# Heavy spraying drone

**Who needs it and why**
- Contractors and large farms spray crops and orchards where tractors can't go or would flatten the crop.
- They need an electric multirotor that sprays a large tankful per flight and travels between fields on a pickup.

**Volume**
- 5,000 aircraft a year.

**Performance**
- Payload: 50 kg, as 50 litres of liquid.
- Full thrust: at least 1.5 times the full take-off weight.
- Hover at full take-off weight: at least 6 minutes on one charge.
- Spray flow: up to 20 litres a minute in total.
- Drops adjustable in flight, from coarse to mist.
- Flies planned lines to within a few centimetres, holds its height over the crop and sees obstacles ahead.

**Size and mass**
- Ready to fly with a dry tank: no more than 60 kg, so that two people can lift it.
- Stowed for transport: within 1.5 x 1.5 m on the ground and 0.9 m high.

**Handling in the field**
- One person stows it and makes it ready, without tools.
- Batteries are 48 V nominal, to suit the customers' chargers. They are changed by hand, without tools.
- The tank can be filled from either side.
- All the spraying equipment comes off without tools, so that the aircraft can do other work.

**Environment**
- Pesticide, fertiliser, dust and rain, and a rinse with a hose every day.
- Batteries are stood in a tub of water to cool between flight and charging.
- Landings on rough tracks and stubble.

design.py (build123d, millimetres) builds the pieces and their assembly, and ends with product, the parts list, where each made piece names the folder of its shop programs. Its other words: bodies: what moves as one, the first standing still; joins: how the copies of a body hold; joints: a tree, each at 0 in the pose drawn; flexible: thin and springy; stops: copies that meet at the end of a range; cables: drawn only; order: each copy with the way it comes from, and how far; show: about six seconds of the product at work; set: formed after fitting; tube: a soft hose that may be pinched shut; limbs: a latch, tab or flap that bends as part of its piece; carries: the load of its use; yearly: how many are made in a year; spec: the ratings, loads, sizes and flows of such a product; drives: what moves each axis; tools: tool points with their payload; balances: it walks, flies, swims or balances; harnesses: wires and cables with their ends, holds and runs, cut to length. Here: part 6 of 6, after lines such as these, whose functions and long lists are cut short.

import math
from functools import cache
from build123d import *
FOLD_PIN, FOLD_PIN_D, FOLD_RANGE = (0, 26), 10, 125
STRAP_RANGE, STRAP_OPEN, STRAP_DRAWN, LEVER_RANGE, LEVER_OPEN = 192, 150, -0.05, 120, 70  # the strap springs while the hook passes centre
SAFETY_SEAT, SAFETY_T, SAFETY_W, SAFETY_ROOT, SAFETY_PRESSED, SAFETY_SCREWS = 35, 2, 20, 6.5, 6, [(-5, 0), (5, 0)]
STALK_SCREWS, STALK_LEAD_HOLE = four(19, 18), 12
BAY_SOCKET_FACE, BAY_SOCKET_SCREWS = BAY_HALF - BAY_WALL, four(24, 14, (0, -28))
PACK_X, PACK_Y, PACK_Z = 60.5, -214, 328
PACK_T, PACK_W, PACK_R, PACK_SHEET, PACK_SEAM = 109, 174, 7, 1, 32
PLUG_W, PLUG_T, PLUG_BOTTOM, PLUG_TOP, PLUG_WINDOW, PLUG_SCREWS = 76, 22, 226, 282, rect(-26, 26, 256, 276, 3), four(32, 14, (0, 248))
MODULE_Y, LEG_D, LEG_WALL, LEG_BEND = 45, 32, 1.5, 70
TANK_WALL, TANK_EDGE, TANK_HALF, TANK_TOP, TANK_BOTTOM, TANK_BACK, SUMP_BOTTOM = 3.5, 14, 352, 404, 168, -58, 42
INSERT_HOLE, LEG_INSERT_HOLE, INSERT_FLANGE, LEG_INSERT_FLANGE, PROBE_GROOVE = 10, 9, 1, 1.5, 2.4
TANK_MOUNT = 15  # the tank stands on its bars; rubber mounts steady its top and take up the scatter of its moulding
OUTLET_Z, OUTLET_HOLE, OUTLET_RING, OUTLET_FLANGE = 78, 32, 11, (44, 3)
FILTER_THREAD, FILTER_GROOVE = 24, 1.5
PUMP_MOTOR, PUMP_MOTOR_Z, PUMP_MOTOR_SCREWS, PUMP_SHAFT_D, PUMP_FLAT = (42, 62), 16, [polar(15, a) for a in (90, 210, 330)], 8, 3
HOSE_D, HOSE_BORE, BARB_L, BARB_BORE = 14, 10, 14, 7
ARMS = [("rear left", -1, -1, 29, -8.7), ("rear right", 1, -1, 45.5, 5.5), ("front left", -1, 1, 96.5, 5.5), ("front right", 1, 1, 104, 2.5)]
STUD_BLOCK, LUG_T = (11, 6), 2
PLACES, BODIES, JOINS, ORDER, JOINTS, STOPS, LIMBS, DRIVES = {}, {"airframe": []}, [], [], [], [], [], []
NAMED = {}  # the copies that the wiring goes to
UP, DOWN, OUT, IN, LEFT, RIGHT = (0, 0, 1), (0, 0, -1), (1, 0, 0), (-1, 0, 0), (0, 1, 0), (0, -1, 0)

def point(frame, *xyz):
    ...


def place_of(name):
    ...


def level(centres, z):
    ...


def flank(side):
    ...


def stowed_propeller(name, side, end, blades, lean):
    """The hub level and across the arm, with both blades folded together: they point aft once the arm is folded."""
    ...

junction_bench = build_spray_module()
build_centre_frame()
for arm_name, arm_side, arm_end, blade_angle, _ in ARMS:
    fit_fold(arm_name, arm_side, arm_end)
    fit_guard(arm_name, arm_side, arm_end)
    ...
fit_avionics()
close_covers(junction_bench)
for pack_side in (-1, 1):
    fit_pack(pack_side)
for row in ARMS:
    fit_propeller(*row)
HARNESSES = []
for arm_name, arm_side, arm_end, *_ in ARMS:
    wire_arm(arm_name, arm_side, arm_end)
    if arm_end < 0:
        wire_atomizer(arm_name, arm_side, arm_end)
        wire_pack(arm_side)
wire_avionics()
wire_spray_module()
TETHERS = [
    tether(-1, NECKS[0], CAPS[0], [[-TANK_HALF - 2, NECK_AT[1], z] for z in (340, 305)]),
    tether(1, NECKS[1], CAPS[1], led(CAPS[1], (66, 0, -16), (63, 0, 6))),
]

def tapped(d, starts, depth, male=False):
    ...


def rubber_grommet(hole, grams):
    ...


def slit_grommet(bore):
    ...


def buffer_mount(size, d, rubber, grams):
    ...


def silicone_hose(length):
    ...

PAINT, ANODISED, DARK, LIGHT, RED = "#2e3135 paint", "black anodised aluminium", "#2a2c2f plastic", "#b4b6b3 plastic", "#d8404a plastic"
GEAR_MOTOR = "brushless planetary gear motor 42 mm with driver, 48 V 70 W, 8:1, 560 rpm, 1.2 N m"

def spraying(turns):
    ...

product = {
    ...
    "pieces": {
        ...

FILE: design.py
        "Pack socket": {"bought": "battery blade connector, socket, 2 x 150 A and 2 signal pins", "material": "PA6-GF30 V0", "finish": DARK, "grams": 110, "threads": tapped(4, [(BAY_SOCKET_FACE - PACK_X, y, z) for y, z in BAY_SOCKET_SCREWS], (-9, 0, 0))},
        "Pack plug": {"bought": "battery blade connector, plug, floating contacts, 2 x 150 A and 2 signal pins", "material": "PA6-GF30 V0", "finish": DARK, "grams": 110, "threads": tapped(3, [(PACK_T / 2, y, z) for y, z in PLUG_SCREWS], (7, 0, 0))},
        "Cell": {"bought": "lithium polymer pouch cell 3.7 V 20 Ah, 7.6 x 160 x 205", "finish": "aluminium", "grams": 435},
        "Pack potting": {"bought": "polyurethane potting resin for batteries, rigid, foaming, closed-cell", "finish": "#d8cfa8 plastic", "grams": 55},
        "Pack keypad": {"bought": "membrane keypad, one key and five LEDs", "finish": DARK, "grams": 2},
        "Pack strap": {"bought": "nylon webbing strap 28 x 2, 155 long, with mushroom-head fastening tape and two M3 eyelets", "material": "PA6", "finish": RED, "grams": 10},
        "Strap tape": {"bought": "mushroom-head fastening tape 28 x 50, woven nylon back, self-adhesive", "material": "PA6", "finish": DARK, "grams": 1.5},
        "Pump motor": {"bought": GEAR_MOTOR, "finish": PAINT, "grams": 330, "threads": tapped(3, level(PUMP_MOTOR_SCREWS, 0), (0, 0, 7))},
        "Pump motor shaft": {"bought": GEAR_MOTOR, "finish": "stainless steel", "grams": 20},
        "Pump tube": {**silicone_hose(175), "tube": HOSE_D},
        "Link hose": silicone_hose(40),
        "Short suction hose": silicone_hose(175),
        "Long suction hose": silicone_hose(235),
        "Hose clip": {"bought": "ear hose clip 14, stainless", "material": "stainless steel 304", "finish": "stainless steel", "grams": 2},
        "Leg insert": {"bought": "closed-end rivet nut M6, stainless", "material": "stainless steel 304", "finish": "stainless steel", "grams": 5, "threads": tapped(6, [(0, 0, LEG_INSERT_FLANGE)], (0, 0, -15))},
        "Compression limiter": {"bought": "knurled compression limiter for M5, dia 8, 4 long, stainless", "material": "stainless steel 304", "finish": "stainless steel", "grams": 0.9},
        "Socket insert": {"bought": "knurled rivet nut M5, small countersunk head, stainless", "material": "stainless steel 304", "finish": "stainless steel", "grams": 1.8, "threads": tapped(5, [(0, 0, 0)], (0, 0, -11))},
        "Tank insert": {"bought": "blind spin-weld boss, HDPE, with a stainless M4 insert", "finish": "#e6d3a8 plastic", "grams": 2.5, "threads": tapped(4, [(0, 0, INSERT_FLANGE)], (0, 0, -13)), "material": "HDPE"},
        "Tank mount": buffer_mount(TANK_MOUNT, 4, "EPDM 45 Shore", 8),
        "Level probe": {"bought": "float level sensor 345 mm, 3.3 V, flanged", "material": "PP", "finish": DARK, "grams": 70},
        "Outlet filter": {"bought": "screw-in suction strainer M24 x 1.5 with 16 mm push-in grab clip", "material": "PP", "finish": DARK, "grams": 11, "threads": tapped(FILTER_THREAD, [(0, 0, 1.5)], (0, 0, -11.5), male=True)},
        "Outlet boss": {"bought": "spin-weld tank boss M24 x 1.5", "material": "HDPE", "finish": "white plastic", "grams": 6, "threads": tapped(FILTER_THREAD, [(0, 0, 1.5)], (0, 0, -11.5))},
        "Hose coupling": {"bought": "push-in coupling for 12 mm hose, with 9.5 mm spin-weld spigot", "material": "PP", "finish": DARK, "grams": 5},
        "Hose union": {"bought": "quick coupling with shut-off valve, for 12 mm hose", "material": "PP", "finish": DARK, "grams": 11},
        "Hose P-clip": {"bought": "P-clip 12, nylon", "material": "PA6", "finish": DARK, "grams": 1, "flexible": True},
        "Cable P-clip": {"bought": "P-clip 19, nylon", "material": "PA6", "finish": DARK, "grams": 1.5},
        "Stud terminal": {"bought": "solder-in stud terminal M6, 16 pins, 180 A", "material": "brass C360", "finish": "tin", "grams": 9, "threads": tapped(6, [(0, 0, STUD_BLOCK[1])], (0, 0, 11), male=True)},
        "Controller potting": {"bought": "silicone potting compound, two-part", "material": "silicone", "finish": "grey rubber", "grams": 48},
        "Bullet socket": {"bought": "solder-in bullet socket 6 mm, gold-plated, 150 A", "material": "brass C360", "finish": "brass", "grams": 1.8},
        "Vent valve": {"bought": "umbrella vent valve, dia 20, for a 2.5 mm wall", "material": "silicone", "finish": "black rubber", "grams": 0.4},
        "Probe O-ring": {"bought": "ORING 22x3", "material": "rubber FKM"},
        "Clinch nut M3": {"bought": "CLINCH M3"},
        "Outlet O-ring": {"bought": "ORING 16x2", "material": "rubber FKM"},
        "Filter O-ring": {"bought": "ORING 24x2", "material": "rubber FKM"},
        "Lead grommet": rubber_grommet(STALK_LEAD_HOLE, 1),
        "Side plug": {"bought": "rubber blanking plug for a 12 mm hole, 2 mm panel, EPDM", "material": "rubber", "finish": "black rubber", "grams": 2},
        "Notch grommet 3.6": slit_grommet(3.6),
        "Notch grommet 5": slit_grommet(5),
        "Notch grommet 6": slit_grommet(6),
        "Thin nut M8": {"bought": "ISO4035 M8"},
        "Washer M5": {"bought": "ISO7089 M5", "finish": "stainless steel"},

        "Thin nut M6": {"bought": "ISO4035 M6", "finish": "stainless steel"},
        "Bolt M5x100": {"bought": "ISO4762 M5x100", "finish": "stainless steel"},
        "Bolt M5x16": {"bought": "ISO4762 M5x16", "finish": "stainless steel"},
        "Bolt M5x70": {"bought": "ISO4762 M5x70", "finish": "stainless steel"},
        "Screw M3x10": {"bought": "ISO7380 M3x10", "finish": "stainless steel"},
        "Screw M3x12": {"bought": "ISO7380 M3x12", "finish": "stainless steel"},
        "Screw M3x6": {"bought": "ISO7380 M3x6", "finish": "stainless steel"},
        "Screw M3x8": {"bought": "ISO7380 M3x8", "finish": "stainless steel"},
        "Screw M4x10": {"bought": "ISO7380 M4x10", "finish": "stainless steel"},
        "Screw M4x12": {"bought": "ISO7380 M4x12", "finish": "stainless steel"},
        "Screw M4x8": {"bought": "ISO7380 M4x8", "finish": "stainless steel"},
        "Screw M5x12": {"bought": "ISO7380 M5x12", "finish": "stainless steel"},
        "Screw M5x16": {"bought": "ISO7380 M5x16", "finish": "stainless steel"},
        "Screw M6x10": {"bought": "ISO7380 M6x10", "finish": "stainless steel"},
        "Screw M6x20": {"bought": "ISO7380 M6x20", "finish": "stainless steel"},
        "Screw M8x16": {"bought": "ISO7380 M8x16", "finish": "stainless steel"},
        "Tapping screw 2.9x6.5": {"bought": "TAPPING 2.9x6.5", "finish": "stainless steel"},
        "Tapping screw 2.9x9.5": {"bought": "TAPPING 2.9x9.5", "finish": "stainless steel"},
        "Tapping screw 3.5x13": {"bought": "TAPPING 3.5x13", "finish": "stainless steel"},
        "Tapping screw 3.5x9.5": {"bought": "TAPPING 3.5x9.5", "finish": "stainless steel"},
        "Lock nut M3": {"bought": "ISO10511 M3", "finish": "stainless steel"},
        "Lock nut M4": {"bought": "ISO10511 M4", "finish": "stainless steel"},
        "Lock nut M5": {"bought": "ISO7040 M5", "finish": "stainless steel"},
        "Lock nut M6": {"bought": "ISO7040 M6", "finish": "stainless steel"},
        "Lock nut M8": {"bought": "ISO7040 M8", "finish": "stainless steel"},
    },
    "bodies": BODIES,
    "joins": JOINS,  # each machine screw has a lock nut or a locking patch
    "joints": JOINTS,
    "stops": STOPS,
    "limbs": LIMBS,
    "drives": DRIVES,
    "order": ORDER,
    "harnesses": HARNESSES,
    # 48 V: two 13S packs in parallel, 120 A each, behind two 125 A fuses, a precharge stage and the switch on their own boards; pack feeds to the power board.
    #   Behind 125 A each: the arm harnesses, 60 A in a loaded hover and 155 A for seconds, to the controller boards; each drives its rotor motor
    #   (phase harnesses, 105 A), which has no encoder or brake. All five heavy leads plug into the controller.
    #   Behind a switch and 4 A on the rear controller boards: the atomizer motors (atomizer harnesses). In front that socket stays off.
    #   A disc throws 11 litres a minute as coarse drops at 2600 rpm, and 1.8 as mist at 16000.
    #   Behind 5 A, by module feed and module lead: the spray board, with both pumps (2.5 A each) and the level probe.
    # 12 V, 2.5 A, from the power board: the flight board, and behind 0.5 A each the radio, both radars, the camera and both aerials.
    # 12 V and 3.3 V, made on the boards that use them: gate drivers, arm lamps, processors and keypads.
    # Commands go by CAN. There is no stop button: the controllers stop on disarm or silence, and a pack's key switches it off.
    # A pack fits its bay one way round only. Controllers and cells are potted; the other boards are varnished and lie under gasketed covers.
    "cables": TETHERS,
    "balances": True,
    "tools": [{"on": "Tank-1", "at": [0, MODULE_Y, 280], "payload_kg": 50}],
    "carries": [{"on": ["Support bar-1", "Support bar-2"], "newtons": 500}],
    "show": [
        {"move": {f"{arm[0]} teeter": -arm[4] for arm in ARMS}, "seconds": 0.4},
        {"move": spraying(6), "seconds": 3, "steady": True},
        {"move": {joint: angle for arm in ARMS for joint, angle in stowed_propeller(*arm).items() if "blade" in joint}, "seconds": 0.8},
        {"move": {f"{arm[0]} {part}": angle for arm in ARMS for part, angle in (("safety", SAFETY_PRESSED), ("strap", STRAP_DRAWN))}, "seconds": 0.1},
        {"move": {f"{arm[0]} lever": LEVER_OPEN for arm in ARMS}, "seconds": 0.3},
        {"move": {f"{arm[0]} strap": STRAP_OPEN for arm in ARMS}, "seconds": 0.3},
        *[{"move": {f"{end} {side} fold": FOLD_RANGE for side in ("left", "right")}, "seconds": 1} for end in ("front", "rear")],
        {"move": {joint: angle + 27 for joint, angle in spraying(6).items() if joint.startswith("front")}, "seconds": 0.3},
    ],
    "spec": {
        "grams": 46000,  # with packs and an empty tank
        "volts": 48,
        "flows": [{"of": "water", "bar": 1, "in": [0, TANK_BACK - 4, OUTLET_Z], "out": point(place_of(NAMED[f"{flank(side)} pump"]["coupling"]), 0, 0, 15), "bore": 6} for side in (-1, 1)],
        "loads": [{"on": f"Hub yoke-{k}", "newtons": 440, "way": UP} for k in (1, 2, 3, 4)],  # peak thrust, at 2150 rpm
    },
}
